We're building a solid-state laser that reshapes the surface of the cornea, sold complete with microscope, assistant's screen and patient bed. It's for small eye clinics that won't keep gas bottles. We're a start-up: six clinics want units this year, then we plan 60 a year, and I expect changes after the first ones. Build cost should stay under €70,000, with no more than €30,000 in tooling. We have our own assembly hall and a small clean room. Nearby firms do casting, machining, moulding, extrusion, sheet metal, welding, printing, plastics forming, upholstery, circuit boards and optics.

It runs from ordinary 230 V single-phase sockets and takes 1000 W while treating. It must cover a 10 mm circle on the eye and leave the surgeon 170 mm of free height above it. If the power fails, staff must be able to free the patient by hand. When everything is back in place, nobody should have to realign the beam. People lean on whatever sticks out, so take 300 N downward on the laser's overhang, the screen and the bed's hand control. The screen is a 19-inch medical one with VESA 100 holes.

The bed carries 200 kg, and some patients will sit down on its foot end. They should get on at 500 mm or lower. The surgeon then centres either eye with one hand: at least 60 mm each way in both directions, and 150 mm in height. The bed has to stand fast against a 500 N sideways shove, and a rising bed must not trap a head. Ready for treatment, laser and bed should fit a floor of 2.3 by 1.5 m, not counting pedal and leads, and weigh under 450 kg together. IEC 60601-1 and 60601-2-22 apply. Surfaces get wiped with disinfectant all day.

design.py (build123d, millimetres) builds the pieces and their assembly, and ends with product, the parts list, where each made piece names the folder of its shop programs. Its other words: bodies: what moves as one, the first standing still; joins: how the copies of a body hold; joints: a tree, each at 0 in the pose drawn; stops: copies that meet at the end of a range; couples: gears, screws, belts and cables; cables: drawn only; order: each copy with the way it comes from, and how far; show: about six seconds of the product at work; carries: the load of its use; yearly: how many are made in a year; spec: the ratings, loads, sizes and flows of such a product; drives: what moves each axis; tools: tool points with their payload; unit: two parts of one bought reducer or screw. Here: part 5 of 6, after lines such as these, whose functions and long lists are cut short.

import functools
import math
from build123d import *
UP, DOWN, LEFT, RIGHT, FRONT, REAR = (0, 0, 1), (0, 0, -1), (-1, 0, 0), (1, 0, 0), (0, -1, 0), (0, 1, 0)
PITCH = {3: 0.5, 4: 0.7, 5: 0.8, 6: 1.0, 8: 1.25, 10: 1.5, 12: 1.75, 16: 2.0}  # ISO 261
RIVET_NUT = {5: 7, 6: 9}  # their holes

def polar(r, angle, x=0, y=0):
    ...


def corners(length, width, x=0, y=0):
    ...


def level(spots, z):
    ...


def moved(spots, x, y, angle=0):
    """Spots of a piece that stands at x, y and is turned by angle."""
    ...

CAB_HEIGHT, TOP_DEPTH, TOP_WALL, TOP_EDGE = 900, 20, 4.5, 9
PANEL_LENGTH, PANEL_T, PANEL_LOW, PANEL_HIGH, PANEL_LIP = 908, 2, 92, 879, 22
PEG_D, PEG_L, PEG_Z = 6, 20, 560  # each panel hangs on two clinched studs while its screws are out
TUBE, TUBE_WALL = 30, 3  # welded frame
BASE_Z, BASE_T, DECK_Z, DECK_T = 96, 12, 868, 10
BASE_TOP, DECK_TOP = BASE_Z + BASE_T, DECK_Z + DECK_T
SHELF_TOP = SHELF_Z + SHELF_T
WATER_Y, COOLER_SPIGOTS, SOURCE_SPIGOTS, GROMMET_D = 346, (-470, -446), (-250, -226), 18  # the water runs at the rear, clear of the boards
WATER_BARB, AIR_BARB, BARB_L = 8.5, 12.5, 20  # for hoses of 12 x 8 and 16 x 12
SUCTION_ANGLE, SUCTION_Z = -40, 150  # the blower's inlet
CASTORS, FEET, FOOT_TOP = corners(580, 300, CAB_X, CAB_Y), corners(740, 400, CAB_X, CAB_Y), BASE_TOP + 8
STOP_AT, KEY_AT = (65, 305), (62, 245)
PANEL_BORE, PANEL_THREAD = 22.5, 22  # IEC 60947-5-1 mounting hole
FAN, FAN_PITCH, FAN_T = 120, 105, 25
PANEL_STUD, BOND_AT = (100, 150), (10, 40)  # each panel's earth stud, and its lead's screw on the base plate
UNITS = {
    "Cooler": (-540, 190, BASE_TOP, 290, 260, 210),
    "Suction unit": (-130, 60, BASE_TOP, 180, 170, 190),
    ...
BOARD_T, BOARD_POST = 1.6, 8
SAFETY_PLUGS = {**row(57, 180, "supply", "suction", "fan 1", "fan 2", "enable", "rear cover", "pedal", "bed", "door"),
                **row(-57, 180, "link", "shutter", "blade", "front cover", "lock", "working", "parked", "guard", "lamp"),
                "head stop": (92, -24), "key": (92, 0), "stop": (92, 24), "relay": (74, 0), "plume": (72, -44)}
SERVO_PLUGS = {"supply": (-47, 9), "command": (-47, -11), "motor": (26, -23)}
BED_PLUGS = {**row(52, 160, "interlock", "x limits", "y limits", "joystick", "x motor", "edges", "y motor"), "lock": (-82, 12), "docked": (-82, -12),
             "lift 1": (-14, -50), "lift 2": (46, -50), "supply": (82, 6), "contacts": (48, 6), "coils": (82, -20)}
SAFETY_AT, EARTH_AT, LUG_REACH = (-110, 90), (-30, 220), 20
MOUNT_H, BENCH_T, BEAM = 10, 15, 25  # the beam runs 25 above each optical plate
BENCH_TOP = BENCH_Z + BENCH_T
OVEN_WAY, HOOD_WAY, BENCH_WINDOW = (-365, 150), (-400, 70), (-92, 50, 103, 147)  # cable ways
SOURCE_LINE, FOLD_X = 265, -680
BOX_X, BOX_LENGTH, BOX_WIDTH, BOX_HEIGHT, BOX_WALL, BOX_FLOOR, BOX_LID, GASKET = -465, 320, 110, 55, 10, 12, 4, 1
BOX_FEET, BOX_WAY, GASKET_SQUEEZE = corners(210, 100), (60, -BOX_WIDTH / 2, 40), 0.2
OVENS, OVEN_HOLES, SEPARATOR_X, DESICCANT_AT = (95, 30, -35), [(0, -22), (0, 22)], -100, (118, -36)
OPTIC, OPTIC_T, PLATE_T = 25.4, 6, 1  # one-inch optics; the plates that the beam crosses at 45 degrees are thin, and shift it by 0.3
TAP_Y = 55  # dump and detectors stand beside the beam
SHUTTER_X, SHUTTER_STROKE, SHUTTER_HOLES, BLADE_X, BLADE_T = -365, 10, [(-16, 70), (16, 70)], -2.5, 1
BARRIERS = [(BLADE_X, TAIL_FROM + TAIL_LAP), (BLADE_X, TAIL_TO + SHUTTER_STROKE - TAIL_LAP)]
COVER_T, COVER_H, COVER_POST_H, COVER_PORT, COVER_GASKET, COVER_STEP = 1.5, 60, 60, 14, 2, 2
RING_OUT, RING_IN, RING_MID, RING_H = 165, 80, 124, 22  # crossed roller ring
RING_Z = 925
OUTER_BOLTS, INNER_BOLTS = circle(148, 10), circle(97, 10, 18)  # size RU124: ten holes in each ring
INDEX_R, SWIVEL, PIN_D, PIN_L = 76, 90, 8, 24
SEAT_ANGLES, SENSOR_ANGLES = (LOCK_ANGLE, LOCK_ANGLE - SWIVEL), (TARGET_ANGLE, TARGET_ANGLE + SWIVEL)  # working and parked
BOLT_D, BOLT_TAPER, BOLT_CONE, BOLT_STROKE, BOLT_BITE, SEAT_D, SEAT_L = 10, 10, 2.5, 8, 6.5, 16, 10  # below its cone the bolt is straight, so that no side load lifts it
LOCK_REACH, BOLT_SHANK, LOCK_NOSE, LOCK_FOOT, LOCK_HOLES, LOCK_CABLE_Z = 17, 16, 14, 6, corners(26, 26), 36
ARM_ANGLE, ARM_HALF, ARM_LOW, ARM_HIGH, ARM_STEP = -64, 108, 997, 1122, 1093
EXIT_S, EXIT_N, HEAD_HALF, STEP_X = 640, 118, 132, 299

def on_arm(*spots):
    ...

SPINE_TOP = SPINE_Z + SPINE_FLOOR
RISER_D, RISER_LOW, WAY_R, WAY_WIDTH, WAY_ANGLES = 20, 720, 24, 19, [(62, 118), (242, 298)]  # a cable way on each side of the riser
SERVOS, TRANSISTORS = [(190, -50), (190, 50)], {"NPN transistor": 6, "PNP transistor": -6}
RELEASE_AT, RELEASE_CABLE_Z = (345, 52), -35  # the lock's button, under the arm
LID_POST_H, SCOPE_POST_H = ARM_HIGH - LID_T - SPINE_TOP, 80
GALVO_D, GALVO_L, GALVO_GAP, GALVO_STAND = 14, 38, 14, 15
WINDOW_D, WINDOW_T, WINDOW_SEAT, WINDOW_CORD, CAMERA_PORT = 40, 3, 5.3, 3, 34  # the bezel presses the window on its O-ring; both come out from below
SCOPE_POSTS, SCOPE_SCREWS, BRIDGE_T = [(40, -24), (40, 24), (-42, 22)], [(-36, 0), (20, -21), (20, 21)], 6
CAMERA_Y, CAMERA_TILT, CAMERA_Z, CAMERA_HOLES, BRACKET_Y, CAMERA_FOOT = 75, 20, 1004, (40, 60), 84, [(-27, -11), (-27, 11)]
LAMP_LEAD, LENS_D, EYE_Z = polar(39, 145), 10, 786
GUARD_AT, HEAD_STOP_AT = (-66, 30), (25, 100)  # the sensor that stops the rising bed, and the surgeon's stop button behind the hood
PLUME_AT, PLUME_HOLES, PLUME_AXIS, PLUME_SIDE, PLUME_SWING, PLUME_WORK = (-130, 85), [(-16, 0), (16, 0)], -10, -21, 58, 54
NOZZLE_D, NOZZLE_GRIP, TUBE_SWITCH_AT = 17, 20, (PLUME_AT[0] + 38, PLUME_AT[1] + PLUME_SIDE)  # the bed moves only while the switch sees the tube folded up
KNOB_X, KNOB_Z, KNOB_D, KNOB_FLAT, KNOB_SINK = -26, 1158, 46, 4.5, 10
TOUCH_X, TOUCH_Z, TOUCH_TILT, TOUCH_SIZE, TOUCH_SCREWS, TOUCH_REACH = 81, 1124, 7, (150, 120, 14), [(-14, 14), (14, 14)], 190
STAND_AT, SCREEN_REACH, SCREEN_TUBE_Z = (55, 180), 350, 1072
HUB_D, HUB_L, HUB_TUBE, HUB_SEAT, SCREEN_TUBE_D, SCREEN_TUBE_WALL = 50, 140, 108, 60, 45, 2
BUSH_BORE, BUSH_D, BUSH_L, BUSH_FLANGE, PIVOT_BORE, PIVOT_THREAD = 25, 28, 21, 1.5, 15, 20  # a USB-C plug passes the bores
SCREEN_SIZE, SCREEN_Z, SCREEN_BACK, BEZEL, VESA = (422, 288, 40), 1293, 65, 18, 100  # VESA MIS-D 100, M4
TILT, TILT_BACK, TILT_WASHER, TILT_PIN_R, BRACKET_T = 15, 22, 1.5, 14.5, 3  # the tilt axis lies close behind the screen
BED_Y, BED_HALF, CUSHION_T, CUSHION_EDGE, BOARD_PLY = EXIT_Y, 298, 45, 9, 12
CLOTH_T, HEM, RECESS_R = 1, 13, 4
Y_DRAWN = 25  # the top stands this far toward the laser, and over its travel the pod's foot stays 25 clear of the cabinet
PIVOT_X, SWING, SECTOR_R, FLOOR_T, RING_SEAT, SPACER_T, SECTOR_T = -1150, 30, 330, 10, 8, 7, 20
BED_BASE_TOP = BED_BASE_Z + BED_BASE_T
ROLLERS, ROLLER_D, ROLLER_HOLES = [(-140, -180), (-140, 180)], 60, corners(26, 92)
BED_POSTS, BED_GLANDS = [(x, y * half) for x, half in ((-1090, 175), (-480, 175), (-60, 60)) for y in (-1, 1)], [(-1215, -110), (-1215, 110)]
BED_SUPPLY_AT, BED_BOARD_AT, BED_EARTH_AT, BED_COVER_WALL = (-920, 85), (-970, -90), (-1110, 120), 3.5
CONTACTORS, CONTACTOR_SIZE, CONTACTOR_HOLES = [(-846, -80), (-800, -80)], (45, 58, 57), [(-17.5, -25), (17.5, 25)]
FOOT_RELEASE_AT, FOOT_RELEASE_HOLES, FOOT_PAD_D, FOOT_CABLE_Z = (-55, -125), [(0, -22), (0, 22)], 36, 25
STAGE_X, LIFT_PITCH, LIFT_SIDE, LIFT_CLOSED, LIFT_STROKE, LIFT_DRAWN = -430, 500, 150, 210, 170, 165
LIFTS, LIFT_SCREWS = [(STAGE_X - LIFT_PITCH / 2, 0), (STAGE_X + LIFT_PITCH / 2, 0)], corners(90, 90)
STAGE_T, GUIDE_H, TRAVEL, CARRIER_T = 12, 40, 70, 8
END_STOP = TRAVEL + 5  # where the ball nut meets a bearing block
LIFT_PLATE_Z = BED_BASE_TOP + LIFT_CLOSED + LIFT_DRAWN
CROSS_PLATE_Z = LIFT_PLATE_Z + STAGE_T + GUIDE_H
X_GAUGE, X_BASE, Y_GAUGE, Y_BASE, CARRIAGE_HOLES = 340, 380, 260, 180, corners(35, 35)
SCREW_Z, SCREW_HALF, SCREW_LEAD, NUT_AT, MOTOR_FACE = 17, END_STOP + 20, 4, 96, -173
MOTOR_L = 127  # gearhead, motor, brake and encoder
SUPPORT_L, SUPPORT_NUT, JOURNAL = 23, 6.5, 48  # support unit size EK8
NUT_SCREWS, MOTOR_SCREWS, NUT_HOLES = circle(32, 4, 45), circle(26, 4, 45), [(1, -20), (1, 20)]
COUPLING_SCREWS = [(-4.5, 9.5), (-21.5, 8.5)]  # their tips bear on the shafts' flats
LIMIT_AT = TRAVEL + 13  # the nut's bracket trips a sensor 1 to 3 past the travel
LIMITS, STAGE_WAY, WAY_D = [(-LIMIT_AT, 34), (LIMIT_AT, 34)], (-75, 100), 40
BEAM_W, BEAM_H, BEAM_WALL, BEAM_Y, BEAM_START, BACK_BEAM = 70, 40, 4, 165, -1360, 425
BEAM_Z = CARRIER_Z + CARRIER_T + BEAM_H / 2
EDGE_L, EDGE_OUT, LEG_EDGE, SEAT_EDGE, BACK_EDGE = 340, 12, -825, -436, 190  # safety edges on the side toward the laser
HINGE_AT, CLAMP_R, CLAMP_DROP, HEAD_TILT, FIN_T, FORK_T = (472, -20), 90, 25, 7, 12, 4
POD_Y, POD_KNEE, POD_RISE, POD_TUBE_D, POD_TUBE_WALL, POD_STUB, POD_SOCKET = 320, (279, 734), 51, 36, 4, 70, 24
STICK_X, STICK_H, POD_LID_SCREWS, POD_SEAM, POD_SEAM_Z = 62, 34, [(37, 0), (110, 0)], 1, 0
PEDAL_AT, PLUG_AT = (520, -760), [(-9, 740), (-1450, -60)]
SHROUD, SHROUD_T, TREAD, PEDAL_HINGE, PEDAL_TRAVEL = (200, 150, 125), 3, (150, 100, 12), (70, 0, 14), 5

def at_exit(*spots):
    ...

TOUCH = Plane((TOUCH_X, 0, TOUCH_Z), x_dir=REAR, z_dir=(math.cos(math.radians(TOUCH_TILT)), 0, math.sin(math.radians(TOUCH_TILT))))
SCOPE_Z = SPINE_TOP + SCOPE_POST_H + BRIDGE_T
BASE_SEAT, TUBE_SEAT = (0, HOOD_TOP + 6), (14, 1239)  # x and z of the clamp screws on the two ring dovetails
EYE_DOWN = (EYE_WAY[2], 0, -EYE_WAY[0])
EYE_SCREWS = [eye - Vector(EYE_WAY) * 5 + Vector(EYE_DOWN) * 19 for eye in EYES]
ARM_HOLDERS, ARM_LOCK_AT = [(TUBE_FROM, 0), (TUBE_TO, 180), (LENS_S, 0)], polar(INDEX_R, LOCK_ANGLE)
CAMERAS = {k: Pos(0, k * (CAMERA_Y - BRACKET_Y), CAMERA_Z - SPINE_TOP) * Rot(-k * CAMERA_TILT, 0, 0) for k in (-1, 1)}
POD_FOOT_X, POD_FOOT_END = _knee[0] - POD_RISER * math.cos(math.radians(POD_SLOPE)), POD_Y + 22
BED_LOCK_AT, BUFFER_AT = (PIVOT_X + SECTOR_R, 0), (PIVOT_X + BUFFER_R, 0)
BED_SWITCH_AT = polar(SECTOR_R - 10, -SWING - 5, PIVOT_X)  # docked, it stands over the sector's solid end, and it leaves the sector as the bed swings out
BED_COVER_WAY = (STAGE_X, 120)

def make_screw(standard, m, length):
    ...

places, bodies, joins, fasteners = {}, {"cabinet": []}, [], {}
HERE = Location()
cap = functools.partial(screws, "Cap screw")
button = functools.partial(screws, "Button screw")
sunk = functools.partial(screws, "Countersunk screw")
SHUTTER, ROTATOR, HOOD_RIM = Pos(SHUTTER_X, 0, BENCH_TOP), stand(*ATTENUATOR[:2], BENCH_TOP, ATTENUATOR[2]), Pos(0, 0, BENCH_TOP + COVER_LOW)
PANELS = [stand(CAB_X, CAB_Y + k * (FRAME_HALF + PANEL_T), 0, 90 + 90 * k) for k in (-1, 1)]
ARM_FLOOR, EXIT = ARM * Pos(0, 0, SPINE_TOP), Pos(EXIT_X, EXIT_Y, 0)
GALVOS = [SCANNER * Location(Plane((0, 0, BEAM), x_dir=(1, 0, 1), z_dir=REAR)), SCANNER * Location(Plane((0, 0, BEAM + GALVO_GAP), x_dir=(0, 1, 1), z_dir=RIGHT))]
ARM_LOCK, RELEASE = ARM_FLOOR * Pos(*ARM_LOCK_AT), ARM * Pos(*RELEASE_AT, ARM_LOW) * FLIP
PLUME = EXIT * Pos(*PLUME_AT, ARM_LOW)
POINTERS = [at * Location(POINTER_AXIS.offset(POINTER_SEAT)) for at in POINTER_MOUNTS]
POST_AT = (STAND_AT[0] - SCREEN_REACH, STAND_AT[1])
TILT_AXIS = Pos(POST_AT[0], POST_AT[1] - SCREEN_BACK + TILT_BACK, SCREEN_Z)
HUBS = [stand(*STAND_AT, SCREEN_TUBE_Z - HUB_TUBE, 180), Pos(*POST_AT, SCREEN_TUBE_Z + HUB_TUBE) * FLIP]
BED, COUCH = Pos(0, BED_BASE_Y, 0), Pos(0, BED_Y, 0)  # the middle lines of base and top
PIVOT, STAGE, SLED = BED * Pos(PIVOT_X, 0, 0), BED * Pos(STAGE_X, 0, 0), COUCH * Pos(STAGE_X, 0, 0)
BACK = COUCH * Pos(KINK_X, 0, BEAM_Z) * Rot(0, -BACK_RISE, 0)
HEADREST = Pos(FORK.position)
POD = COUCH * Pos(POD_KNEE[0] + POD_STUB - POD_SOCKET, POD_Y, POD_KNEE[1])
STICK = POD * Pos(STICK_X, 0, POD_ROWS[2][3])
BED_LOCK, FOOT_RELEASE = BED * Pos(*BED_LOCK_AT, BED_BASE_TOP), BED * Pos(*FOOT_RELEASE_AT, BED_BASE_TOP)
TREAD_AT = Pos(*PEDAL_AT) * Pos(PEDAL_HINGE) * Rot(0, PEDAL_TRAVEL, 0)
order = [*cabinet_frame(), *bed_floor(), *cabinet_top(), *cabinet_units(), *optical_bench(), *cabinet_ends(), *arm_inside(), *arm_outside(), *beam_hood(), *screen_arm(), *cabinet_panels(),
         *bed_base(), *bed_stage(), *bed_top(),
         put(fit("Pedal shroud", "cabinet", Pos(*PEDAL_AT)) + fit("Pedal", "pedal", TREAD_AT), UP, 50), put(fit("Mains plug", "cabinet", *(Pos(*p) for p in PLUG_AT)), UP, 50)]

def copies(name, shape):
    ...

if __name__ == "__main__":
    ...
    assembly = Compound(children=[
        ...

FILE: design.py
        *copies("Cap screw M5x20", make_screw("ISO4762", 5, 20)),  # Cap screw M5x20
        *copies("Cap screw M5x25", make_screw("ISO4762", 5, 25)),  # Cap screw M5x25
        *copies("Cap screw M5x30", make_screw("ISO4762", 5, 30)),  # Cap screw M5x30
        *copies("Cap screw M5x50", make_screw("ISO4762", 5, 50)),  # Cap screw M5x50
        *copies("Cap screw M5x60", make_screw("ISO4762", 5, 60)),  # Cap screw M5x60
        *copies("Cap screw M6x10", make_screw("ISO4762", 6, 10)),  # Cap screw M6x10
        *copies("Cap screw M6x16", make_screw("ISO4762", 6, 16)),  # Cap screw M6x16
        *copies("Cap screw M6x20", make_screw("ISO4762", 6, 20)),  # Cap screw M6x20
        *copies("Cap screw M6x25", make_screw("ISO4762", 6, 25)),  # Cap screw M6x25
        *copies("Cap screw M6x35", make_screw("ISO4762", 6, 35)),  # Cap screw M6x35
        *copies("Cap screw M8x25", make_screw("ISO4762", 8, 25)),  # Cap screw M8x25
        *copies("Cap screw M8x35", make_screw("ISO4762", 8, 35)),  # Cap screw M8x35
        *copies("Cap screw M8x45", make_screw("ISO4762", 8, 45)),  # Cap screw M8x45
        *copies("Cap screw M10x25", make_screw("ISO4762", 10, 25)),  # Cap screw M10x25
        *copies("Button screw M4x8", make_screw("ISO7380", 4, 8)),  # Button screw M4x8
        *copies("Button screw M4x10", make_screw("ISO7380", 4, 10)),  # Button screw M4x10
        *copies("Button screw M4x12", make_screw("ISO7380", 4, 12)),  # Button screw M4x12
        *copies("Button screw M4x25", make_screw("ISO7380", 4, 25)),  # Button screw M4x25
        *copies("Button screw M5x12", make_screw("ISO7380", 5, 12)),  # Button screw M5x12
        *copies("Button screw M5x40", make_screw("ISO7380", 5, 40)),  # Button screw M5x40
        *copies("Tapping screw 2.9x9.5", make_screw("TAPPING", 2.9, 9.5)),  # Tapping screw 2.9x9.5
        *copies("Tapping screw 4.2x25", make_screw("TAPPING", 4.2, 25)),  # Tapping screw 4.2x25
    ])


STEEL, ALU, SHEET = "mild steel S235", "aluminium 6061-T6", "aluminium 5052-H32"
WHITE, GREY, DARK, FRAME = "#ececec paint", "#bfc1c3 paint", "#4c4d50 plastic", "dark grey paint"
MADE = {
    ("ABS V0", GREY): ["Top cover", "Arm lid"],
    ("ABS V0", "#d9dadb paint"): ["End cover", "Base cover"],
    ("ABS V0", WHITE): ["Arm shell"],
    ("ABS", "white plastic"): ["Cover pad", "End rib", "Pod lid"],
    ("PA12", "#dedede paint"): ["Microscope hood", "Pod", "Lamp bezel"],
    ("acetal (POM)", "#dcdcdc plastic"): ["Zoom knob"],
    (SHEET, "#d9dadb paint"): ["Front panel", "Rear panel", "Stage skirt", "Stage apron"],
    (SHEET, "#aeb0b2 paint"): ["Latch plate"],
    (SHEET, "black anodised aluminium"): ["Camera bracket", "Box lid", "Mirror hood", "Beam hood", "Riser hood"],
    (ALU, "aluminium"): ["Column base", "Column sleeve", "Spine", "Optical plate", "Bench mount", "Lift plate", "Cross plate", "Nut bracket", "Bearing block", "Motor block", "Microscope bridge", "Shelf", "Heat block"],
    (ALU, "black anodised aluminium"): ["Conversion box", "Optic holder", "Fold block", "Scanner block", "Combiner block", "Riser tube", "Beam tube"],
    (STEEL, FRAME): ["Base plate", "Deck plate", "Upright", "Long rail", "Cross rail", "Floor plate", "Dock post", "Index sector", "Bed base", "Base stiffener", "Buffer post", "Carrier plate", "Head fork", "Head fin", "Head plate"],
    ("structural steel S355", FRAME): ["Leg beam", "Back beam", "Cross beam"],
    (STEEL, GREY): ["Screen stand", "Swivel head", "Tilt lug", "Pivot hub", "Screen tube", "Tilt bracket"],
    (STEEL, WHITE): ["Pod foot", "Pod riser", "Pod stub"],
    (STEEL, "zinc steel"): ["Pivot spacer", "Sensor target"],
    ("steel C45", "blackened steel"): ["Spindle"],
    ("stainless steel 304", "stainless steel"): ["Shutter blade"],
    ("stainless steel 316", "stainless steel"): ["Plume tube"],
    ("silicone", "black rubber"): ["Box gasket", "Hood gasket"],
    ("plywood", FRAME): ["Leg board", "Seat board", "Back board"],
    ("foam", DARK): ["Leg cushion", "Seat cushion", "Back cushion", "Head pad"],
    ("fabric", DARK): ["Leg cover", "Seat cover", "Back cover", "Leg liner", "Seat liner", "Back liner"],  # coated with polyurethane
    ("foam", "#323234 plastic"): ["Head bowl"],  # like the head pad, moulded with a closed polyurethane skin
    ("FR4", "green plastic"): ["Safety board", "Servo board", "Lamp board", "Bed board"],
}


def female(m, spots, way, depth, pitch=None, male=False):
    return [{"male": male, "d": m, "pitch": pitch or PITCH[m], "from": list(p), "to": list(Vector(p) + Vector(way) * depth)} for p in spots]


def male(m, z, length, pitch=None):
    """A thread that runs down from z."""
    return female(m, [(0, 0, z)], DOWN, length, pitch, True)


def bought(name, finish, grams, threads=(), material=None):
    return {"bought": name, "finish": finish, "grams": grams, **({"threads": threads} if threads else {}), **({"material": material} if material else {})}


def silica(name, grams=7):
    return bought(name, "clear", grams, material="glass")


BLACK, METAL, BARREL = "black plastic", "steel", male(PANEL_THREAD, 0, 12, 1)
RING, CASTOR = "crossed roller bearing RU124, 80 x 165 x 22, preloaded and sealed", "swivel castor 75 mm, M12 stem"
LOCK = "indexing plunger for a Bowden cable: hardened 10 mm bolt with short taper, straight end and polymer tip, honed guide, 25 N spring, stroke 8, with bolt switch 24 V 1 A"
HAND_PULL, FOOT_PULL = "push-button release for a Bowden cable, 22 mm, spring return", "foot release for a Bowden cable, spring return"
SHUTTER_COIL, GALVO = "pull solenoid 24 V 5 W with return spring, stroke 10", "galvanometer servo motor 15 V 1 A, 4 A peak, 2.5 ohm, with position sensor and 7 mm mirror"
ROTATION, SWIVEL_FITTING = "rotation mount for 25.4 optics with worm, stepper motor and driver, USB 5 V 2 W", "friction swivel elbow, 0.4 N m, push-in for 14 mm tube, with hose barb"
MONITOR, SUPPORT = "19 inch medical touch screen 20 V 30 W, with one USB-C lead", "support unit EK8 with angular contact bearings and lock nut, 2.1 kN"
LIFT, GUIDE = "three-stage lifting column actuator with self-locking lead screw and encoder, 24 V 6 A, 6000 N push and 4000 N pull at 8 mm/s, stroke 170, guides rated for 750 N m of tilt", "profile rail guide size 25"
BALL_SCREW, GEARMOTOR = "ball screw 12 x 4 with flange nut", "servo motor 32 mm 24 V 1.5 A with encoder, spring-applied brake (0.1 N m, 24 V 4 W) and 18:1 planetary gearhead, 0.6 N m"
ROLLER, JOYSTICK = "inset roller 60 mm with ball bearings", "Hall joystick 5 V, spring centred, with twist for height"
PEDAL = "shrouded foot switch to IEC 60601-2-22, IPX6, two contacts, 24 V, spring return, 25 N"
BOUGHT = {
    "Castor fork": bought(CASTOR, "zinc steel", 330, male(12, BASE_TOP, BASE_T)), "Castor wheel": bought(CASTOR, "grey plastic", 140),
    "Levelling foot": bought("levelling foot M12 x 100", "zinc steel", 220, male(12, FOOT_TOP, 85)),
    "Cooler": bought("water chiller 230 V 250 W with pump and fan", "grey paint", 13000),
    "Suction unit": bought("plume blower 24 V 60 W with filter", "grey plastic", 3200),
    "Transformer": bought("medical isolating transformer 230 V 1000 VA with thermal fuse", BLACK, 9500),
    "Battery": bought("buffer battery 24 V 3.4 Ah with charger and fuse", BLACK, 2800),
    "Laser driver": bought("pump diode and Q-switch driver 230 V 250 W, with trigger and gate inputs", "aluminium", 3800),
    "Computer": bought("fanless computer 24 V 60 W with tracker and scan cards", "black anodised aluminium", 2500),
    "Power supply": bought("medical power supply 24 V 400 W, both mains poles fused", "aluminium", 1000),
    "Scanner supply": bought("medical power supply +-15 V 240 W", "aluminium", 650),
    "Oven controller": bought("three-channel temperature controller 24 V 30 W", "aluminium", 350),
    "Fan": bought("fan 120 mm 24 V 3 W", BLACK, 160, female(4, level(corners(FAN_PITCH, FAN_PITCH), 0), UP, FAN_T)),
    "Mains inlet": bought("IEC C14 inlet 250 V 10 A with filter, two fuses and switch", BLACK, 110),
    "Stop button": bought("emergency stop switch 22 mm, two contacts, 24 V 3 A", "red plastic", 45, BARREL),
    "Key switch": bought("key switch 22 mm, off, on and spring-return reset, three contacts, 24 V 3 A", "chrome", 50, BARREL),
    "Panel socket": bought("keyed panel socket, 12 poles", "chrome", 30, BARREL),
    "Ring nut": bought("ring nut M22 x 1", BLACK, 4, female(PANEL_THREAD, [(0, 0, 0)], UP, 4, 1)),
    "Cover switch": bought("plunger interlock switch, two contacts, 24 V 3 A, 3 mm overtravel", BLACK, 12),
    "Mains plug": bought("earthed mains plug 250 V 16 A", BLACK, 45),
    "Pedal shroud": bought(PEDAL, "grey paint", 1100), "Pedal": bought(PEDAL, BLACK, 200),
    "Safety relay": bought("two-channel safety relay 24 V 2 W with cross-fault detection, monitored reset and feedback loop, three force-guided outputs 6 A", "yellow plastic", 300),
    "Contactor": bought("mini contactor 20 A with mirror contact (IEC 60947-4-1), coil 24 V 3 W with suppressor", "grey plastic", 220),
    "Infrared source": bought("diode-pumped Q-switched laser head 1064 nm, water cooled", "aluminium", 5500),
    "Crystal oven": bought("borate crystal in oven 24 V 8 W with thermistor and thermal fuse, on a kinematic mount with two locking adjusters, 0.05 mrad", "brass", 170),
    "Separator": silica("optically contacted silica harmonic separator cube 25.4", 36), "Box window": silica("silica window 20 x 2", 1.4),
    "Desiccant": bought("desiccant cartridge in a metal case", "aluminium", 20), "Harmonic dump": bought("finned beam dump for pulses of 266 to 1064 nm, 10 W", "black anodised aluminium", 280),
    "Mirror": silica("210 nm mirror 25.4 x 6"), "Waveplate": silica("half-wave plate 25.4"), "Polariser": silica("thin-film polariser 25.4 x 1", 1),
    "Beam sampler": silica("silica beam sampler 25.4 x 1", 1), "Concave lens": silica("plano-concave lens 25.4, f -50"), "Collimating lens": silica("plano-convex lens 25.4, f 150"),
    "Focusing lens": silica("plano-convex lens 25.4, f 500"), "Combiner": silica("dichroic plate 56 x 44 x 3", 16), "Exit window": silica("silica window 40 x 3", 8),
    "Mirror mount": bought("kinematic glue-in mirror mount 25.4, two locking adjusters", "black anodised aluminium", 70),
    "Fold mount": bought("kinematic 45 degree glue-in mirror mount 25.4, two locking adjusters", "black anodised aluminium", 95),
    "Lens mount": bought("focusing lens mount 25.4, 10 mm travel, with locking screw", "black anodised aluminium", 60),
    "Rotation mount": bought(ROTATION, "black anodised aluminium", 120), "Rotation cell": bought(ROTATION, "brass", 40),
    "Camera window": silica("infrared window 33.8 x 2", 4), "Lamp lens": bought("LED collimator lens 10 mm, 25 degrees", "clear", 0.4, material="acrylic"),
    "NPN transistor": bought("Darlington transistor TIP122FP, insulated, 5 A, 6 W", BLACK, 2), "PNP transistor": bought("Darlington transistor TIP127FP, insulated, 5 A, 6 W", BLACK, 2),
    "Swivel elbow": bought(SWIVEL_FITTING, "chrome", 60), "Swivel socket": bought(SWIVEL_FITTING, "chrome", 35),
    "Head guard": bought("optical proximity sensor M12 x 1, 24 V, set to 80 mm", "chrome", 25, male(12, 0, 16, 1)),
    "Beam dump": bought("beam dump 25.4", "black anodised aluminium", 30), "Energy detector": bought("ultraviolet energy sensor 15 V", "black anodised aluminium", 25),
    "Shutter solenoid": bought(SHUTTER_COIL, "zinc steel", 150), "Shutter plunger": bought(SHUTTER_COIL, METAL, 20, female(3, [(-2, y, BEAM) for y in (20, 26.5)], RIGHT, 6)),
    "Proximity switch": bought("inductive proximity sensor 24 V, flat, 4 mm on all metals", BLACK, 8),
    "Light barrier": bought("fork light barrier sensor 24 V, slot 5, switches within 0.2", BLACK, 3),
    "Tube switch": bought("inductive proximity sensor M12 x 1, 24 V, 4 mm on all metals", "chrome", 30, male(12, 0, 16, 1)),
    # It sees the steel target in the aluminium sleeve, or the end of the bed's sector.
    "Position switch": bought("inductive proximity sensor M12 x 1, 24 V, 2 mm on ferrous metal only", "chrome", 30, male(12, 0, 16, 1)),
    "Outer ring": bought(RING, METAL, 1480), "Inner ring": bought(RING, METAL, 1130, female(5, level(INNER_BOLTS, 0), UP, RING_H)),
    "Lock seat": bought("hardened locating bush 10 x 16 x 10, short taper above a straight 8.8 mm hole", METAL, 12), "Lock housing": bought(LOCK, "blackened steel", 190), "Lock bolt": bought(LOCK, METAL, 30),
    "Release housing": bought(HAND_PULL, "chrome", 45, male(PANEL_THREAD, 0, 21, 1)), "Release button": bought(HAND_PULL, "grey plastic", 5),
    "Foot release": bought(FOOT_PULL, "zinc steel", 220), "Foot plunger": bought(FOOT_PULL, BLACK, 45),
    "Buffer": bought("rubber buffer ring 20 x 60 x 20, 70 Shore", "black rubber", 60, material="rubber"),
    "Arm buffer": bought("rubber buffer ring 8 x 16 x 12, 90 Shore", "black rubber", 2, material="rubber"),
    "Safety edge": bought("self-adhesive safety edge switch 24 V, opens at 20 N, 10 mm overtravel, 340 long", "grey rubber", 150, material="rubber"),
    "Pod edge": bought("self-adhesive safety edge switch 24 V, opens at 20 N, 76 long", "grey rubber", 12, material="rubber"),
    "Galvanometer": bought(GALVO, "black anodised aluminium", 26), "Scan mirror": bought(GALVO, "chrome", 5),
    "Tracker camera": bought("infrared camera 29 mm, USB 5 V 3 W, with C-mount lens", "black anodised aluminium", 110, female(3, [(-14.5, 0, z) for z in CAMERA_HOLES], RIGHT, 5)),
    "Height pointer": bought("red laser diode module 6 mm, 3 V", "brass", 2), "Pointer window": silica("glass window 13.8 x 2", 0.7),
    "Pointer mount": bought("kinematic glue-in mount for a 6 mm laser module, two locking adjusters, 0.2 mrad", "black anodised aluminium", 22),
    "Plume nozzle": bought("silicone suction nozzle for 14 mm tube, 45 degrees, 40 Shore A, autoclavable", "white rubber", 14, material="silicone"),
    "Knob cap": bought("push-in cap for an 8 mm hole", "#dcdcdc plastic", 0.2),
    "Microscope": bought("stereo microscope body with five-step changer, 300 mm objective and fixation light", "white paint", 1500,
                         female(4, level(SCOPE_SCREWS, SCOPE_Z), UP, 8) + [t for way in (FRONT, REAR) for t in female(4, [(KNOB_X, -37.5 * way[1], KNOB_Z)], way, 7.5)]),
    "Binocular base": bought("beam splitter for the microscope", "#38383a paint", 350, female(4, [(x, 22, z) for x, z in (BASE_SEAT, TUBE_SEAT)], REAR, 19)),
    "Binocular tube": bought("inclined binocular tube", WHITE, 750, female(3, EYE_SCREWS, -Vector(EYE_DOWN), 4)), "Eyepiece": bought("10x wide-field eyepiece, 30 mm", BLACK, 90),
    "Touch panel": bought("5.7 inch touch display, USB 5 V 4 W", "#d0d0d0 plastic", 320, female(4, level(TOUCH_SCREWS, 0), UP, 8)),
    "Screen": bought(MONITOR, "#e4e4e4 plastic", 4000, female(4, level(corners(VESA, VESA), 0), UP, 9)), "Screen glass": bought(MONITOR, "#c9cdd0 plastic", 400),
    "Pivot bush": bought("polymer flange bush 25 x 28 x 21", "grey plastic", 5), "Thrust washer": bought("thrust washer 20.4 x 40 x 2", METAL, 15),
    "Hub cap": bought("ribbed end plug for 50 x 4.5 round tube", "#dcdcdc plastic", 6), "Tilt spring": bought("disc spring DIN 2093 23 x 8.2 x 0.9", "blackened steel", 2.6),
    "Disc spring": bought("disc spring DIN 2093 C 40 x 20.4 x 1", "blackened steel", 7), "Pivot nut": bought("self-locking slotted nut M20 x 1", "zinc steel", 24, female(PIVOT_THREAD, [(0, 0, 0)], UP, 7, 1)),
    "Friction washer": bought("friction washer 8.4 x 22 x 1.5, brake lining, friction 0.3", "brown plastic", 1),
    "Roller housing": bought(ROLLER, "zinc steel", 450), "Roller": bought(ROLLER, "red plastic", 250),
    "Lift column": bought(LIFT, "aluminium", 4500, female(8, level(LIFT_SCREWS, 0), UP, 16)), "Lift sleeve": bought(LIFT, "aluminium", 1700),
    "Lift ram": bought(LIFT, "aluminium", 3300, female(8, level(LIFT_SCREWS, LIFT_CLOSED), DOWN, 16)),
    "Long guide": bought(GUIDE, METAL, 1950), "Short guide": bought(GUIDE, METAL, 1310), "Carriage": bought("ball carriage for profile rail guide size 25", METAL, 510, female(6, level(CARRIAGE_HOLES, GUIDE_H), DOWN, 10)),
    "Ball screw": bought(BALL_SCREW, METAL, 172, female(8, [(-SCREW_HALF - SUPPORT_L + 1, 0, 0)], LEFT, 12, 1, True)), "Ball nut": bought(BALL_SCREW, METAL, 140),
    "Support unit": bought(SUPPORT, "blackened steel", 230), "Support ring": bought(SUPPORT, METAL, 25, female(8, [(0, 0, SUPPORT_L + 0.5)], UP, SUPPORT_NUT - 0.5, 1)),
    "Coupling": bought("bellows coupling 6 to 8, for set screws", "aluminium", 15, female(3, [(x, 0, 9.5) for x, _ in COUPLING_SCREWS], DOWN, 5.5)),
    "Gearmotor": bought(GEARMOTOR, "black anodised aluminium", 460, female(3, [(0, y, z) for y, z in MOTOR_SCREWS], LEFT, 8)), "Gearmotor shaft": bought(GEARMOTOR, METAL, 12),
    "Joystick base": bought(JOYSTICK, "#dcdcdc plastic", 40, BARREL), "Joystick": bought(JOYSTICK, "#38383a plastic", 15),
    "Lock washer": bought("toothed lock washer DIN 6797 M6", "zinc steel", 0.3), "Earth lug": bought("ring lug M6 for the earth stud", "brass", 1),
    **{f"{name} grommet": bought(f"slit push-in cable grommet {d} mm", "black rubber", d / 10, material="rubber") for name, d in (("Box", 9), ("Screen", PIVOT_BORE), ("Cable", GROMMET_D), ("Large", WAY_D))},
    "Edge trim": bought("self-adhesive edge trim", "black rubber", 3, material="rubber"),
    **{f"Rivet nut M{m}": bought(f"flush rivet nut M{m}", "zinc steel", m / 3, female(m, [(0, 0, -TUBE_WALL)], DOWN, 2 * m + 1 - TUBE_WALL)) for m in RIVET_NUT},
    "Weld nut": bought("weld nut DIN 929 M8", FRAME, 5, female(8, [(0, 0, 0)], UP, 6.5), STEEL),
    "Tube plug": bought("ribbed end plug for 70 x 40 tube", BLACK, 10),
    "Star knob": bought("star knob 50 mm, M8 x 30", BLACK, 55, male(8, 0, 30)),

    "Board post": bought("hexagon spacer M3 x 8", "brass", 2, male(3, 0, 5) + female(3, [(0, 0, BOARD_POST)], DOWN, 6.5)),
    "Short post": bought("hexagon spacer M4 x 80", "zinc steel", 22, male(4, 0, 8) + female(4, [(0, 0, SCOPE_POST_H)], DOWN, 14)),
    "Hood post": bought("hexagon spacer M4 x 60", "zinc steel", 16, male(4, 0, 8) + female(4, [(0, 0, COVER_POST_H)], DOWN, 14)),
    "Riser post": bought("hexagon spacer M4 x 58", "zinc steel", 15, male(4, 0, 8) + female(4, [(0, 0, COVER_POST_H - COVER_STEP)], DOWN, 14)),
    "Panel peg": {"bought": f"STUD M{PEG_D}x{PEG_L}"}, "Window seal": {"bought": f"ORING {WINDOW_D - 2 * WINDOW_CORD}x{WINDOW_CORD}"},
    "Lid post": bought("hexagon spacer M4 x 100", "zinc steel", 28, male(4, 0, 5) + female(4, [(0, 0, LID_POST_H)], DOWN, 14)),
    "Bearing outer": {"bought": "BEARING 608"}, "Bearing inner": {"bought": "BEARING 608"}, "Gland": {"bought": "GLAND M16"}, "Lock nut": {"bought": "ISO7040 M8"},
    "Earth stud": {"bought": "STUD M6x15"}, "Earth nut": {"bought": "ISO7040 M6"}, "Jam nut": {"bought": "ISO4035 M12"}, "Clinch nut": {"bought": "CLINCH M3"}, "Lid insert": {"bought": "INSERT M4x6"},
    **{f"{name} pin": bought(f"hardened dowel pin ISO 8734 {size}", METAL, grams) for name, size, grams in (("Stop", "8 x 24", 9), ("Rail", "8 x 16", 6), ("Pivot", "5 x 16", 2.5), ("Dowel", "5 x 12", 2), ("Tilt", "4 x 28", 3))},
    # The countersunk screws lie where the covers and boards are wiped down, and are stainless.
    **{name: {"bought": f"{standard} {name.split()[-1]}", **({"finish": "stainless steel"} if standard == "ISO10642" else {})} for name, (standard, _, _) in fasteners.items()},
}


def spot(frame, *p):
    return [round(v, 4) for v in (frame * Pos(*p or (0, 0, 0))).position]


def heading(frame, way):
    return [round(v, 6) for v in (frame * Pos(way)).position - frame.position]


def joint(name, kind, on, moves, frame, axis, span=None, **more):
    return {"name": name, "type": kind, "on": on, "moves": moves, "at": spot(frame), "axis": heading(frame, axis), **({"range": list(span)} if span else {}), **more}


def cable(d, *runs, finish="black rubber"):
    """A run is (body, frame, corners). The corners are rounded; a run without a body is a free loop between two bodies."""
    points = [(body, (frame * Pos(p)).position) for body, frame, spots in runs for p in spots]
    legs = [b[1] - a[1] for a, b in zip(points, points[1:])]
    marks = [(*points[0], legs[0])]
    for (body, p), before, after in zip(points[1:], legs, legs[1:]):
        room = [leg.length * (0.95 if leg is legs[0] or leg is legs[-1] else 0.49) for leg in (before, after)]
        cut = min(3.6 * d * math.tan(math.radians(before.get_angle(after)) / 2) + 2, *room)
        marks += [(body, p - before.normalized() * cut, before), (body, p + after.normalized() * cut, after)]
    marks.append((*points[-1], legs[-1]))
    return {"d": d, "finish": finish, "through": [[body, [round(v, 2) for v in p], [round(v, 3) for v in way.normalized()]] for body, p, way in marks if body]}


def lead(d, *spots, finish="black rubber"):
    return cable(d, ("cabinet", HERE, spots), finish=finish)


def plug(plugs, name, at, z, rise):
    """From a board's socket straight up to the height rise."""
    (x, y), = moved([plugs[name]], *at)
    return [(x, y, z + BOARD_POST + BOARD_T), (x, y, rise)]


def safety(name, rise):
    return plug(SAFETY_PLUGS, name, SAFETY_AT, SHELF_TOP, rise)


def servo(k, name, rise):
    return plug(SERVO_PLUGS, name, SERVOS[k], 0, rise)[::-1]


def computer(y, reach, rise):
    return [(-455, y, 420), (reach - 455, y, 420), (reach - 455, y, rise)]


def up_column(d, start, lane, way, *runs, finish="black rubber", z=800):
    """Through the bench's window, high enough for the beam hood to lift off, then beside the riser tube, where it twists with the arm. way is its place in the spine's floor."""
    (x, y), = on_arm(way)
    return cable(d, ("cabinet", HERE, [*start, (*lane, start[-1][2]), (*lane, z), (x, y, z)]), ("arm", ARM_FLOOR, [(*way, -60)]), *runs, finish=finish)


def in_arm(way, rise, *spots):
    return ("arm", ARM_FLOOR, [(*way, rise), *spots])


def camera(side):
    return ("arm", EXIT * Pos(0, side * BRACKET_Y, SPINE_TOP) * CAMERAS[side], [(-40, -8 * side, 74), (0, 0, 72)])


def bed_plug(name, rise):
    return plug(BED_PLUGS, name, BED_BOARD_AT, BED_BASE_TOP, rise)


def up_bed(d, name, lane, *runs):
    """Out of the base, and through a free loop between the lifting columns to the top of the lift plate."""
    x, y, z = STAGE_X + lane, BED_COVER_WAY[1], 106 + lane / 2
    return cable(d, ("bed base", BED, [*bed_plug(name, z), (-790, y + lane, z), (x - 40, y, z), (x, y, z), (x, y, 170)]), (None, BED, [(x, -160, 170), (x, -160, LIFT_PLATE_Z - 40)]),
                 ("bed lift", STAGE, [(lane, STAGE_WAY[1], LIFT_PLATE_Z - 40), (lane, STAGE_WAY[1], LIFT_PLATE_Z + STAGE_T + 20 + lane / 2)]), *runs)


def over_x(lane):
    """A free loop under the cross plate, and up through it."""
    (x, y), z = STAGE_WAY, LIFT_PLATE_Z + STAGE_T + 20 + lane / 2
    return [(None, STAGE, [(170, y + 30, z), (170, 60, z)]), ("bed slide", STAGE, [(x, 60, z), (x, y + lane, z), (x, y + lane, CROSS_PLATE_Z + STAGE_T + 20)])]


def over_y(lane):
    """A free loop under the carrier plate, and up through it."""
    (x, y), z = STAGE_WAY, CROSS_TOP + 22 + lane / 2
    return [(None, STAGE, [(-95, -90, z), (-50, -90, z)]), ("bed top", SLED, [(-55, 60, z), (x, y + lane, z), (x, y + lane, BEAM_Z)])]


# Supply rails
#   230 V, 4 A: mains inlet with fuses and switch > isolating transformer > cooler, laser driver, 24 V supply, scanner supply. The frame is earthed, and each panel has its own lead.
#   24 V, 16 A: power supply > buffer battery and computer, oven controller, safety board. The computer feeds screen (USB-C), cameras, touch panel and attenuator (USB), detectors.
#   +-15 V, 8 A: scanner supply > two servo boards.
#   Bed: its own 230 V cord and earth screw > 24 V, 16 A supply > 15 A fuse on the bed board.
# Loads and inputs, each on the cable of the socket that is named
#   Safety board: shutter solenoid 0.2 A (shutter), blower 2.5 A (suction), fans 0.13 A (fan 1, fan 2), lamp board 0.2 A in four channels (lamp);
#     light barriers for shut and open (blade), arm position switches (working, parked), head guard (guard), tube switch (plume), computer (link).
#     Both stop buttons (stop, head stop), key switch (key), both panels' switches (front cover, rear cover) and the door contact (door) lie in each channel of the safety relay (relay).
#     Its three outputs feed the laser driver (enable) with the shutter, and one each of the bed's two contactors (bed). Once dropped it stays off until the key is turned to reset;
#     the reset runs through both contactors' mirror contacts, so a welded one bars it.
#     Behind the relay lie the bolt switches of arm (lock) and bed, and then the pedal (pedal): one contact feeds the shutter, the other the driver's pulse gate.
#     The bed is free to move only while the pedal is up and the plume tube is folded up.
#   Computer > laser driver: the trigger that times each pulse to the scanner. Computer > attenuator: the pulse energy, from the detectors.
#   Servo boards: one galvanometer each, 1 A, 4 A peak, with its position sensor (motor); set point from the computer (command).
#   Bed board: lifting columns 6 A with encoders (lift 1, lift 2), slide motors 1.5 A with encoders and brakes of 0.17 A (x motor, y motor), limit sensors (x limits, y limits),
#     joystick (joystick), bolt switch (lock), swing sensor (docked). Two contactors in series (contacts), held by the laser (interlock, coils), feed all four motors and both brakes.
#     Gates behind the controller stop all four and drop the brakes unless the bed is free; the safety edges (edges) also bar travel toward the laser, and the head guard lifting.
#   Laser driver > infrared source; oven controller > three crystal ovens; lamp board > height pointers and fixation light.
#   Neither lock needs power: arm and bed swing clear by hand.
HOSE, EARTH, BOWDEN = "blue rubber", "green plastic", "grey plastic"
HOSE_WAY, THIN_WAYS = polar(WAY_R, 66), [polar(WAY_R + r, a) for r, a in ((-5, 102), (4, 100), (-5, 118), (4, 112), (3, 124), (5, 89))]
BUNDLE = [polar(WAY_R + r, a) for a in (297, 279, 261, 243) for r in (-3.5, 4)]
PLUME_WAY, LAMP_WAY, GUARD_WAY, TUBE_WAY = (moved(at_exit(p), 0, 0, -ARM_ANGLE)[0] for p in (PLUME_AT, LAMP_LEAD, GUARD_AT, TUBE_SWITCH_AT))
WORKING_AT, PARKED_AT, MOTOR_END = *(polar(INDEX_R, a) for a in SENSOR_ANGLES), NUT_AT + MOTOR_FACE - MOTOR_L
LIFT_TOP, CROSS_TOP, TAP_END = LIFT_PLATE_Z + STAGE_T, CROSS_PLATE_Z + STAGE_T, TAP_Y + OPTIC_T
EDGE_Y, EDGE_Z, TERMINAL_Z = BED_HALF - HEM - 10, BEAM_H / 2 - 9, BED_BASE_TOP + CONTACTOR_SIZE[2] - 12
cables = [
    # Mains and earth
    lead(8, (-9, 393, 200), (-9, 480, 200), (-9, 480, 4), (-9, 640, 4), (PLUG_AT[0][0], PLUG_AT[0][1] - 25, 18)),
    lead(8, (-9, 345, 205), (-9, 325, 205), (-9, 260, 170), (-108, 260, 170)),
    lead(3, (-9, 345, 184), (-9, 320, 184), (20, EARTH_AT[1], 150), (20, EARTH_AT[1], BASE_TOP + 3), (EARTH_AT[0] + LUG_REACH, EARTH_AT[1], BASE_TOP + 3), finish=EARTH),
    *(cable(3, ("cabinet", side, [(BOND_AT[0] + LUG_REACH, BOND_AT[1], BASE_TOP + 3), (135, BOND_AT[1], BASE_TOP + 3), (135, 25, 200), (30, 15, 200), (30, PANEL_T + 3, PANEL_STUD[1]), (PANEL_STUD[0] - LUG_REACH, PANEL_T + 3, PANEL_STUD[1])]), finish=EARTH) for side in PANELS),
    lead(7, (-272, 260, 150), (-395, 260, 150)),
    lead(7, (-245, 260, 198), (-245, 260, 250), (-350, 335, 250), (-350, 335, 430), (-400, 300, 430), (-450, 300, 430)),
    lead(7, (-135, 260, 198), (-135, 260, 255), (-48, 335, 255), (-48, 335, 398), (-48, 280, 398), (-120, 280, 398)),
    lead(6, (-190, 315, 198), (-190, 315, 245), (-365, 335, 230), (-365, 335, 395), (-365, 170, 395)),
    # 24 V
    lead(6, (-120, 230, 398), (-75, 230, 398), (-75, 230, 445), *safety("supply", 445)[::-1]),
    lead(5, (-320, 225, 410), (-390, 225, 410), (-390, 325, 410), (-390, 325, 345), (-360, -7, 345), (-440, -7, 260), (-440, -7, 211)),
    lead(5, (-440, -43, 211), (-440, -43, 320), (-52, -45, 320), (-52, -45, 470), *computer(-45, 40, 470)[::-1]),
    lead(5, (-220, 205, 398), (-220, 5, 398), (-250, 5, 398)),
    lead(5, *safety("suction", 455), (12, -33, 455), (12, -33, 160), (12, 20, 160), (-40, 20, 160)),
    lead(3, *safety("fan 1", 465), (-410, 330, 465), (-410, 330, 260), (-440, 375, 260), (-489, 375, 260)),
    lead(3, *safety("fan 2", 480), (-240, 375, 480), (-279, 375, 480)),
    # Stop circuit
    lead(6, *safety("relay", 505), (UNITS["Safety relay"][0], 205, 505), (UNITS["Safety relay"][0], 205, SHELF_TOP + UNITS["Safety relay"][5])),
    lead(5, *safety("enable", 490), (-415, 180, 490), (-415, 180, 430), (-450, 180, 430)),
    lead(4, (-455, 85, 400), (-425, 85, 400), (-425, 145, 400), (-450, 145, 400)),
    lead(5, *safety("pedal", 470), (-32, 349, 470), (-32, 349, 250), (-69, 325, 200), (-69, 325, 150), (-69, 368, 150)),
    lead(6, *safety("bed", 478), (-22, 349, 478), (-22, 349, 238), (-119, 328, 200), (-119, 328, 150), (-119, 368, 150)),
    lead(4, *safety("door", 486), (5, 345, 486), (5, 345, 260), (36, 328, 200), (36, 328, 150), (36, 368, 150)),
    lead(4, *safety("link", 458), *computer(25, 32, 458)[::-1]),
    lead(4, *safety("front cover", 420), (-140, -30, 420), (-140, -30, 378), (-140, -62, 378)),
    lead(4, *safety("rear cover", 432), (-90, 318, 432), (-90, 318, 378), (-140, 318, 378), (-140, 342, 378)),
    lead(4, *safety("key", 550), (25, 140, 550), (25, 140, 795), (*KEY_AT, 795), (*KEY_AT, CAB_HEIGHT - 30)),
    lead(4, *safety("stop", 558), (15, 140, 558), (15, 140, 785), (*STOP_AT, 785), (*STOP_AT, CAB_HEIGHT - 36)),
    lead(5, (-69, 383, 150), (-69, 450, 150), (-69, 450, 2.5), (-30, 420, 2.5), (230, 420, 2.5), (230, -300, 2.5), (360, PEDAL_AT[1], 2.5), (PEDAL_AT[0] - SHROUD[0] / 2, PEDAL_AT[1], 8)),
    # Optical bench
    lead(8, (-450, 260, 430), (-390, 260, 430), (-390, 260, 540), (40, 132, 540), (40, 132, 700), (85, 200, 700), (85, SOURCE_LINE, 700), (25, SOURCE_LINE, 700)),
    *(lead(12, (a, WATER_Y, BASE_TOP + 170 + BARB_L), (a, WATER_Y, z), (b, WATER_Y, z), (b, WATER_Y, BENCH_TOP + 45 - BARB_L), finish=HOSE) for a, b, z in zip(COOLER_SPIGOTS, SOURCE_SPIGOTS, (590, 566))),
    lead(5, (-310, 5, 418), (-310, 5, 500), (*OVEN_WAY, 500), (*OVEN_WAY, 690), *((BOX_X + BOX_WAY[0], y, BENCH_TOP + BOX_WAY[2]) for y in (178, 228)), (-384, 250, 698)),
    *(lead(4, (BOX_X + a - 12, 279, 695), (BOX_X + a - 12, 304, 695), (BOX_X + b - 6, 304, 695), (BOX_X + b - 6, 279, 695)) for a, b in zip(OVENS, OVENS[1:])),
    lead(4, *safety("shutter", 510), (-396, 70, 510), (-396, 70, 690), (SHUTTER_X - 11, 70, 690)),
    lead(3, *safety("blade", 518), (-400, 65.5, 518), (-400, 65.5, 684), (-396, 50, 684), (-384, 36, 673), (-372, 36, 673), (-372, BARRIERS[1][1] + 3.5, 673)),
    lead(3, (-372, BARRIERS[1][1] - 3.5, 673), (-372, BARRIERS[0][1] + 3.5, 673)),
    lead(4, (-455, 68, 420), (-404, 68, 420), (-404, 68, 690), (-416, 93, 690), (-440, 93, 690), (-440, TAP_END, 690)),
    lead(4, *computer(55, 40, 534), (-398.5, 74, 534), (-398.5, 74, 712), (-340, 86, 712), (-318, 90, 690), (-290, 90, 690), (-290, TAP_END, 690)),
    lead(3, *computer(-55, 24, 542), (-403, 73, 542), (-403, 73, 714), (-560, 84, 714), (-591, 84, 704), (-591, 54, 704)),
    # Screen, through both hollow pivots
    cable(5, ("cabinet", HERE, [*computer(-30, 48, 566), (0, 140, 566), (0, 140, 760), (*STAND_AT, 760), (*STAND_AT, 900)]),
          ("screen arm", HERE, [(*STAND_AT, SCREEN_TUBE_Z), (*POST_AT, SCREEN_TUBE_Z)]), ("screen post", Pos(*POST_AT), [(0, 0, 1345), (-45, 0, 1345), (-45, 0, 1300)]),
          (None, Pos(*POST_AT), [(-45, 0, 1200), (-90, -10, 1180)]), ("screen", Pos(*POST_AT), [(-90, -25, 1220), (-90, -SCREEN_BACK, 1220)])),
    # Arm
    up_column(16, [(*polar(70 + BARB_L, SUCTION_ANGLE, -130, 60), BASE_TOP + SUCTION_Z), (-8, -42, BASE_TOP + SUCTION_Z), (-8, -42, 590)], (25, 116), HOSE_WAY,
              in_arm(HOSE_WAY, 80, (130, 45, 80), (*PLUME_WAY, 80), (*PLUME_WAY, BARB_L)), finish=HOSE, z=815),
    up_column(3, safety("lock", 498), (8, 110), THIN_WAYS[2], in_arm(THIN_WAYS[2], 66, (-20, -45, 66), (10, ARM_LOCK_AT[1], 30), (ARM_LOCK_AT[0] - 20, ARM_LOCK_AT[1], 30))),
    up_column(3, safety("working", 503), (2, 110), THIN_WAYS[4], in_arm(THIN_WAYS[4], 58, (*WORKING_AT, 58), (*WORKING_AT, 29))),
    up_column(3, safety("parked", 508), (-4, 110), THIN_WAYS[1], in_arm(THIN_WAYS[1], 72, (-42, 20, 72), (-42, -50, 72), (*PARKED_AT, 72), (*PARKED_AT, 29))),
    up_column(3, safety("plume", 523), (-22, 110), THIN_WAYS[5], in_arm(THIN_WAYS[5], 52, (40, 66, 52), (TUBE_WAY[0] - 30, 66, 52), (*TUBE_WAY, 52), (*TUBE_WAY, 29))),
    up_column(3, safety("guard", 493), (-10, 110), THIN_WAYS[3], in_arm(THIN_WAYS[3], 62, (40, 70, 62), (100, 62, 62), (500, 62, 62), (*GUARD_WAY, 56), (*GUARD_WAY, 24))),
    up_column(4, safety("head stop", 488), (-16, 110), THIN_WAYS[0], in_arm(THIN_WAYS[0], 94, (100, 20, 94), (480, 20, 94)), ("arm", EXIT, [(-100, 108, 1082), (-30, 108, 1082), (HEAD_STOP_AT[0] - 9, HEAD_STOP_AT[1], 1079)])),
    *(up_column(5, [(x, 130, 411), (x, 130, 545 + 6 * k)], (-84 + 6 * k, 118), way, in_arm(way, 56 + 6 * k, *servo(k, "supply", 56 + 6 * k))) for k, (x, way) in enumerate(zip((-290, -270), BUNDLE[:2]))),
    *(up_column(4, computer(-15 + 12 * k, 56, 572 + 5 * k), (-72 + 6 * k, 112), way, in_arm(way, 68 + 6 * k, *servo(k, "command", 68 + 6 * k))) for k, way in enumerate(BUNDLE[2:4])),
    up_column(4, computer(10, 64, 582), (-60, 110), BUNDLE[4], in_arm(BUNDLE[4], 80, (100, -40, 80), (440, -40, 84), (560, 20, 70)), ("arm", EXIT, [(-85, 30, 1084)]), camera(1)),
    up_column(4, computer(40, 64, 587), (-54, 110), BUNDLE[5], in_arm(BUNDLE[5], 86, (100, -50, 86), (440, -50, 66), (620, -40, 68)), ("arm", EXIT, [(-75, -70, 1080)]), camera(-1)),
    up_column(4, computer(85, 48, 592), (-48, 110), BUNDLE[6], in_arm(BUNDLE[6], 92, (100, -58, 92), (440, -58, 72), (600, -50, 74)), ("arm", EXIT, [(-70, -50, 1080), (-20, -59, 1080), (-20, -57, 1118), (30, -46, 1125), (44, -24, 1132)]), ("arm", EXIT * Location(TOUCH), [(0, 14, -30), (0, 14, 0)])),
    up_column(4, safety("lamp", 513), (-42, 110), BUNDLE[7], in_arm(BUNDLE[7], 52, (20, -40, 52), (100, -32, 52), (500, -32, 52), (560, 50, 68), (*LAMP_WAY, 68), (*LAMP_WAY, ARM_LOW - SPINE_TOP))),
    *(cable(5, ("arm", ARM_FLOOR, [*servo(k, "motor", 48)[::-1], *spots]), ("arm", GALVOS[k], [(0, 0, -GALVO_STAND - GALVO_L - reach), (0, 0, -GALVO_STAND - GALVO_L)]))
      for k, (reach, spots) in enumerate(((24, [(330, -58, 48), (590, -45, 58), (EXIT_S, -77, 58)]), (24, [(470, 14, 48), (545, 14, 50)])))),
    cable(2, ("arm", EXIT, [(LAMP_LEAD[0] - 2, LAMP_LEAD[1] + 2.5, ARM_LOW), (LAMP_LEAD[0] - 2, LAMP_LEAD[1] + 2.5, 1075), (-62, 10, 1080), (-62, 10, 1125), (-48, 10, 1125)])),
    # The two height pointers lie in series
    cable(2, ("arm", EXIT, [(LAMP_LEAD[0] - 3.5, LAMP_LEAD[1] - 1, z) for z in (ARM_LOW, 1056)]), ("arm", POINTERS[0], [(-1.5, 0, 34), (-1.5, 0, 10)])),
    cable(2, ("arm", POINTERS[0], [(1.5, 0, 10), (1.5, 0, 50)]), ("arm", POINTERS[1], [(1.5, 0, 50), (1.5, 0, 10)])),
    cable(2, ("arm", POINTERS[1], [(-1.5, 0, 10), (-1.5, 0, 54)]), ("arm", EXIT, [(LAMP_LEAD[0] - 22, LAMP_LEAD[1] - 10, 1062), *((LAMP_LEAD[0] - 0.5, LAMP_LEAD[1] - 3.5, z) for z in (1062, ARM_LOW))])),
    # The Bowden cables of the two locks
    cable(5, ("arm release", RELEASE, [(-10.5, 0, RELEASE_CABLE_Z)]), ("arm", ARM_FLOOR, [(305, 52, 20), (280, 30, 58), (260, 0, 58), (130, 0, 58), (110, ARM_LOCK_AT[1], LOCK_CABLE_Z)]), ("arm bolt", ARM_LOCK, [(22, 0, LOCK_CABLE_Z)]), finish=BOWDEN),
    cable(5, ("bed release", FOOT_RELEASE, [(-24, 0, FOOT_CABLE_Z)]), ("bed base", BED * Pos(0, 0, BED_BASE_TOP), [(-105, -125, FOOT_CABLE_Z), (-200, -100, 20), (-740, -100, 20), (-772, -70, 30), (-772, 0, LOCK_CABLE_Z)]),
          ("bed bolt", BED_LOCK, [(22, 0, LOCK_CABLE_Z)]), finish=BOWDEN),
    # Bed
    cable(7, ("cabinet", HERE, [(PLUG_AT[1][0], PLUG_AT[1][1] - 25, 18), (PLUG_AT[1][0], -200, 4)]), (None, BED, [(-1450, -110, 4)]),
          ("bed base", BED, [(-1300, -110, 15), (*BED_GLANDS[0], 15), (*BED_GLANDS[0], 110), (-1130, 85, 110), (-1070, 85, 72), (-1020, 85, 72)])),
    cable(3, ("bed base", BED, [(-1020, 120, 72), (-1050, 120, 72), (-1060, 120, BED_BASE_TOP + 3), (BED_EARTH_AT[0] + LUG_REACH, 120, BED_BASE_TOP + 3)]), finish=EARTH),
    cable(6, ("cabinet", HERE, [(-119, 383, 150), (-119, 450, 150), (-119, 450, 3), (-900, 450, 3), (-1100, 0, 3)]), (None, BED, [(-1380, 300, 3)]),
          ("bed base", BED, [(-1290, 160, 16), (*BED_GLANDS[1], 16), (*BED_GLANDS[1], 100), (-1120, -10, 100), *bed_plug("interlock", 100)[::-1]])),
    cable(7, ("bed base", BED, [(-820, 60, 72), (-785, 60, 72), (-785, 20, 115), *bed_plug("supply", 115)[::-1]])),
    *(cable(d, ("bed base", BED, [*bed_plug(name, z), (CONTACTORS[0][0] - 10, CONTACTORS[0][1] + y, z), (CONTACTORS[0][0] - 10, CONTACTORS[0][1] + y, TERMINAL_Z)])) for d, name, y, z in ((7, "contacts", 16, 121), (4, "coils", -16, 112))),
    *(cable(4, ("bed base", BED, [(CONTACTORS[k][0] + 10 - 20 * k, CONTACTORS[k][1] + y, z) for k, z in ((0, TERMINAL_Z), (0, 108), (1, 108), (1, TERMINAL_Z))])) for y in (-16, 16)),
    cable(3, ("bed base", BED, [*bed_plug("lock", 120), (-880, 0, 120), (-880, 0, BED_BASE_TOP + 30), (BED_LOCK_AT[0] - 20, 0, BED_BASE_TOP + 30)])),
    cable(3, ("bed base", BED, [*bed_plug("docked", 110), (*BED_SWITCH_AT, 110), (*BED_SWITCH_AT, BED_BASE_TOP + 29)])),
    *(cable(8, ("bed base", BED, [*bed_plug(f"lift {k + 1}", 100), (-800, -125 - 15 * k, 100), (x, -125 - 15 * k, 90), (x, -LIFT_SIDE / 2, 90)])) for k, (x, _) in enumerate(LIFTS)),
    up_bed(5, "x motor", -13, ("bed lift", STAGE, [(-40, 50, LIFT_TOP + 14), (MOTOR_END - 40, 30, LIFT_TOP + SCREW_Z), (MOTOR_END - 40, 0, LIFT_TOP + SCREW_Z), (MOTOR_END, 0, LIFT_TOP + SCREW_Z)])),
    up_bed(3, "x limits", -8, ("bed lift", STAGE, [(NUT_AT - LIMIT_AT, 65, LIFT_TOP + 4), (NUT_AT - LIMIT_AT, 40, LIFT_TOP + 4)])),
    up_bed(5, "y motor", -3, *over_x(0), ("bed slide", STAGE, [(-60, 40, CROSS_TOP + 8), (-60, -150, CROSS_TOP + 8), (-60, MOTOR_END + 7, CROSS_TOP + SCREW_Z), (-14, MOTOR_END + 7, CROSS_TOP + SCREW_Z)])),
    up_bed(3, "y limits", 2, *over_x(6), ("bed slide", STAGE, [(-65, NUT_AT + LIMIT_AT, CROSS_TOP + 4), (-40, NUT_AT + LIMIT_AT, CROSS_TOP + 4)])),
    cable(3, ("bed lift", STAGE, [(NUT_AT + k * (LIMIT_AT - 12), 34, LIFT_TOP + 4) for k in (-1, 1)])),
    cable(3, ("bed slide", STAGE, [(-34, NUT_AT + k * (LIMIT_AT - 12), CROSS_TOP + 4) for k in (-1, 1)])),
    up_bed(4, "joystick", 7, *over_x(-7), *over_y(6), ("bed top", SLED, [(200, 120, BEAM_Z)]),
           ("bed top", BACK, [(280, 120, -30), (POD_FOOT_X - 20, POD_Y, -50), (POD_FOOT_X, POD_Y, -BEAM_H / 2 - 2)]), ("bed top", COUCH, [(POD_KNEE[0], POD_Y, POD_KNEE[1])]), ("bed top", POD, [(30, 0, -2), (STICK_X - 9, 0, -2)])),
    # The safety edges lie in series
    up_bed(3, "edges", 12, *over_x(-12), *over_y(-2), ("bed top", COUCH, [(-640, 110, BEAM_Z), (-700, 110, BEAM_Z - BEAM_H / 2 - 4), (-1020, 110, BEAM_Z - BEAM_H / 2 - 4), (-1020, EDGE_Y, BEAM_Z - BEAM_H / 2 - 4), (-1020, EDGE_Y, BEAM_Z + EDGE_Z), (LEG_EDGE - EDGE_L / 2, EDGE_Y, BEAM_Z + EDGE_Z)])),
    cable(3, ("bed top", COUCH, [(x, EDGE_Y, BEAM_Z + EDGE_Z) for x in (LEG_EDGE + EDGE_L / 2, SEAT_EDGE - EDGE_L / 2)])),
    cable(3, ("bed top", COUCH, [(SEAT_EDGE + EDGE_L / 2, EDGE_Y, BEAM_Z + EDGE_Z)]), ("bed top", BACK, [(BACK_EDGE - EDGE_L / 2, EDGE_Y, EDGE_Z)])),
    cable(3, ("bed top", BACK, [(BACK_EDGE + EDGE_L / 2, EDGE_Y, EDGE_Z), (POD_FOOT_X + 60, EDGE_Y, EDGE_Z), (POD_FOOT_X + 60, POD_FOOT_END + 5, -BEAM_H / 2 - 4), (POD_FOOT_X + 38, POD_FOOT_END + 5, -BEAM_H / 2 - 4)])),
]

ROLLED = round(SWING * math.dist(ROLLERS[0], (PIVOT_X, 0)) / (ROLLER_D / 2))  # degrees of a roller in one swing

product = {
    "name": "Solid-state corneal ablation laser with patient bed",
    "yearly": 60,
    "pieces": {**{name: {"folder": name.lower().replace(" ", "_"), "material": material, "finish": finish} for (material, finish), names in MADE.items() for name in names}, **BOUGHT},
    "bodies": bodies,
    "joins": joins,
    "joints": [
        joint("arm swivel", "hinge", "cabinet", "arm", Pos(0, 0, RING_Z + RING_H / 2), UP, (-SWIVEL, 0), after={"arm release": BOLT_STROKE}, holds_by=["Lock bolt-1", "Lock seat-3"]),
        joint("arm release", "slide", "arm", "arm release", RELEASE, DOWN, (0, BOLT_STROKE), holds_by="hand"),
        joint("arm lock", "slide", "arm", "arm bolt", ARM_LOCK, UP, (0, BOLT_STROKE)),
        joint("plume tube", "hinge", "arm", "plume tube", PLUME * Pos(0, -12, PLUME_AXIS), REAR, (0, PLUME_SWING), holds_by=["Swivel elbow-1", "Swivel socket-1"]),
        joint("attenuator", "hinge", "cabinet", "attenuator", ROTATOR * Pos(-9, 0, BEAM), RIGHT, (0, 45)),
        joint("scan 1", "hinge", "arm", "mirror 1", GALVOS[0], UP, (-10, 10)),
        joint("scan 2", "hinge", "arm", "mirror 2", GALVOS[1], UP, (-10, 10)),
        joint("shutter", "slide", "cabinet", "shutter", SHUTTER * Pos(0, 50, BEAM), REAR, (0, SHUTTER_STROKE)),
        joint("screen arm", "hinge", "cabinet", "screen arm", HUBS[0] * Pos(0, 0, HUB_SEAT / 2), UP, (-180, 0), holds_by=["Thrust washer-1", "Pivot bush-2"]),
        joint("screen swivel", "hinge", "screen arm", "screen post", HUBS[1] * Pos(0, 0, HUB_SEAT / 2), DOWN, (-90, 90), holds_by=["Thrust washer-2", "Pivot bush-4"]),
        joint("screen tilt", "hinge", "screen post", "screen", TILT_AXIS, RIGHT, (-TILT, TILT), holds_by=["Friction washer-1", "Tilt bracket-1"]),
        joint("bed swing", "hinge", "cabinet", "bed base", PIVOT * Pos(0, 0, RING_SEAT + RING_H / 2), UP, (-SWING, 0), after={"bed release": BOLT_STROKE}, holds_by=["Lock bolt-2", "Lock seat-1"]),
        joint("bed release", "slide", "bed base", "bed release", FOOT_RELEASE * Pos(0, 0, 60), DOWN, (0, BOLT_STROKE), holds_by="hand"),
        joint("bed lock", "slide", "bed base", "bed bolt", BED_LOCK, UP, (0, BOLT_STROKE)),
        *(joint(f"roller {k + 1}", "hinge", "bed base", f"roller {k + 1}", at, RIGHT) for k, at in enumerate(places["Roller"])),
        joint("bed z", "slide", "bed base", "bed lift", places["Lift ram"][0], UP, (-LIFT_DRAWN, LIFT_STROKE - LIFT_DRAWN)),
        *(joint(f"lift sleeve {k + 1}", "slide", "bed base", f"lift sleeve {k + 1}", at, UP, (-LIFT_DRAWN / 2, (LIFT_STROKE - LIFT_DRAWN) / 2)) for k, at in enumerate(places["Lift sleeve"])),
        joint("bed x", "slide", "bed lift", "bed slide", places["Ball nut"][0], RIGHT, (-END_STOP, END_STOP)),
        joint("bed y", "slide", "bed slide", "bed top", places["Ball nut"][1], RIGHT, (-END_STOP - Y_DRAWN, END_STOP - Y_DRAWN)),
        joint("x screw", "hinge", "bed lift", "x screw", places["Ball screw"][0], RIGHT),
        joint("y screw", "hinge", "bed slide", "y screw", places["Ball screw"][1], RIGHT),
        joint("head tilt", "hinge", "bed top", "headrest", HEADREST, FRONT, (-HEAD_TILT, HEAD_TILT), holds_by=["Friction washer-4", "Head fin-1"]),
        joint("pedal", "hinge", "cabinet", "pedal", TREAD_AT, FRONT, (0, PEDAL_TRAVEL), holds_by=["Pedal-1", "Pedal shroud-1"]),  # its own return spring keeps the tread up
        joint("joystick", "ball", "bed top", "joystick", STICK * Pos(0, 0, -3), UP, (-12, 12), holds_by="hand"),
    ],
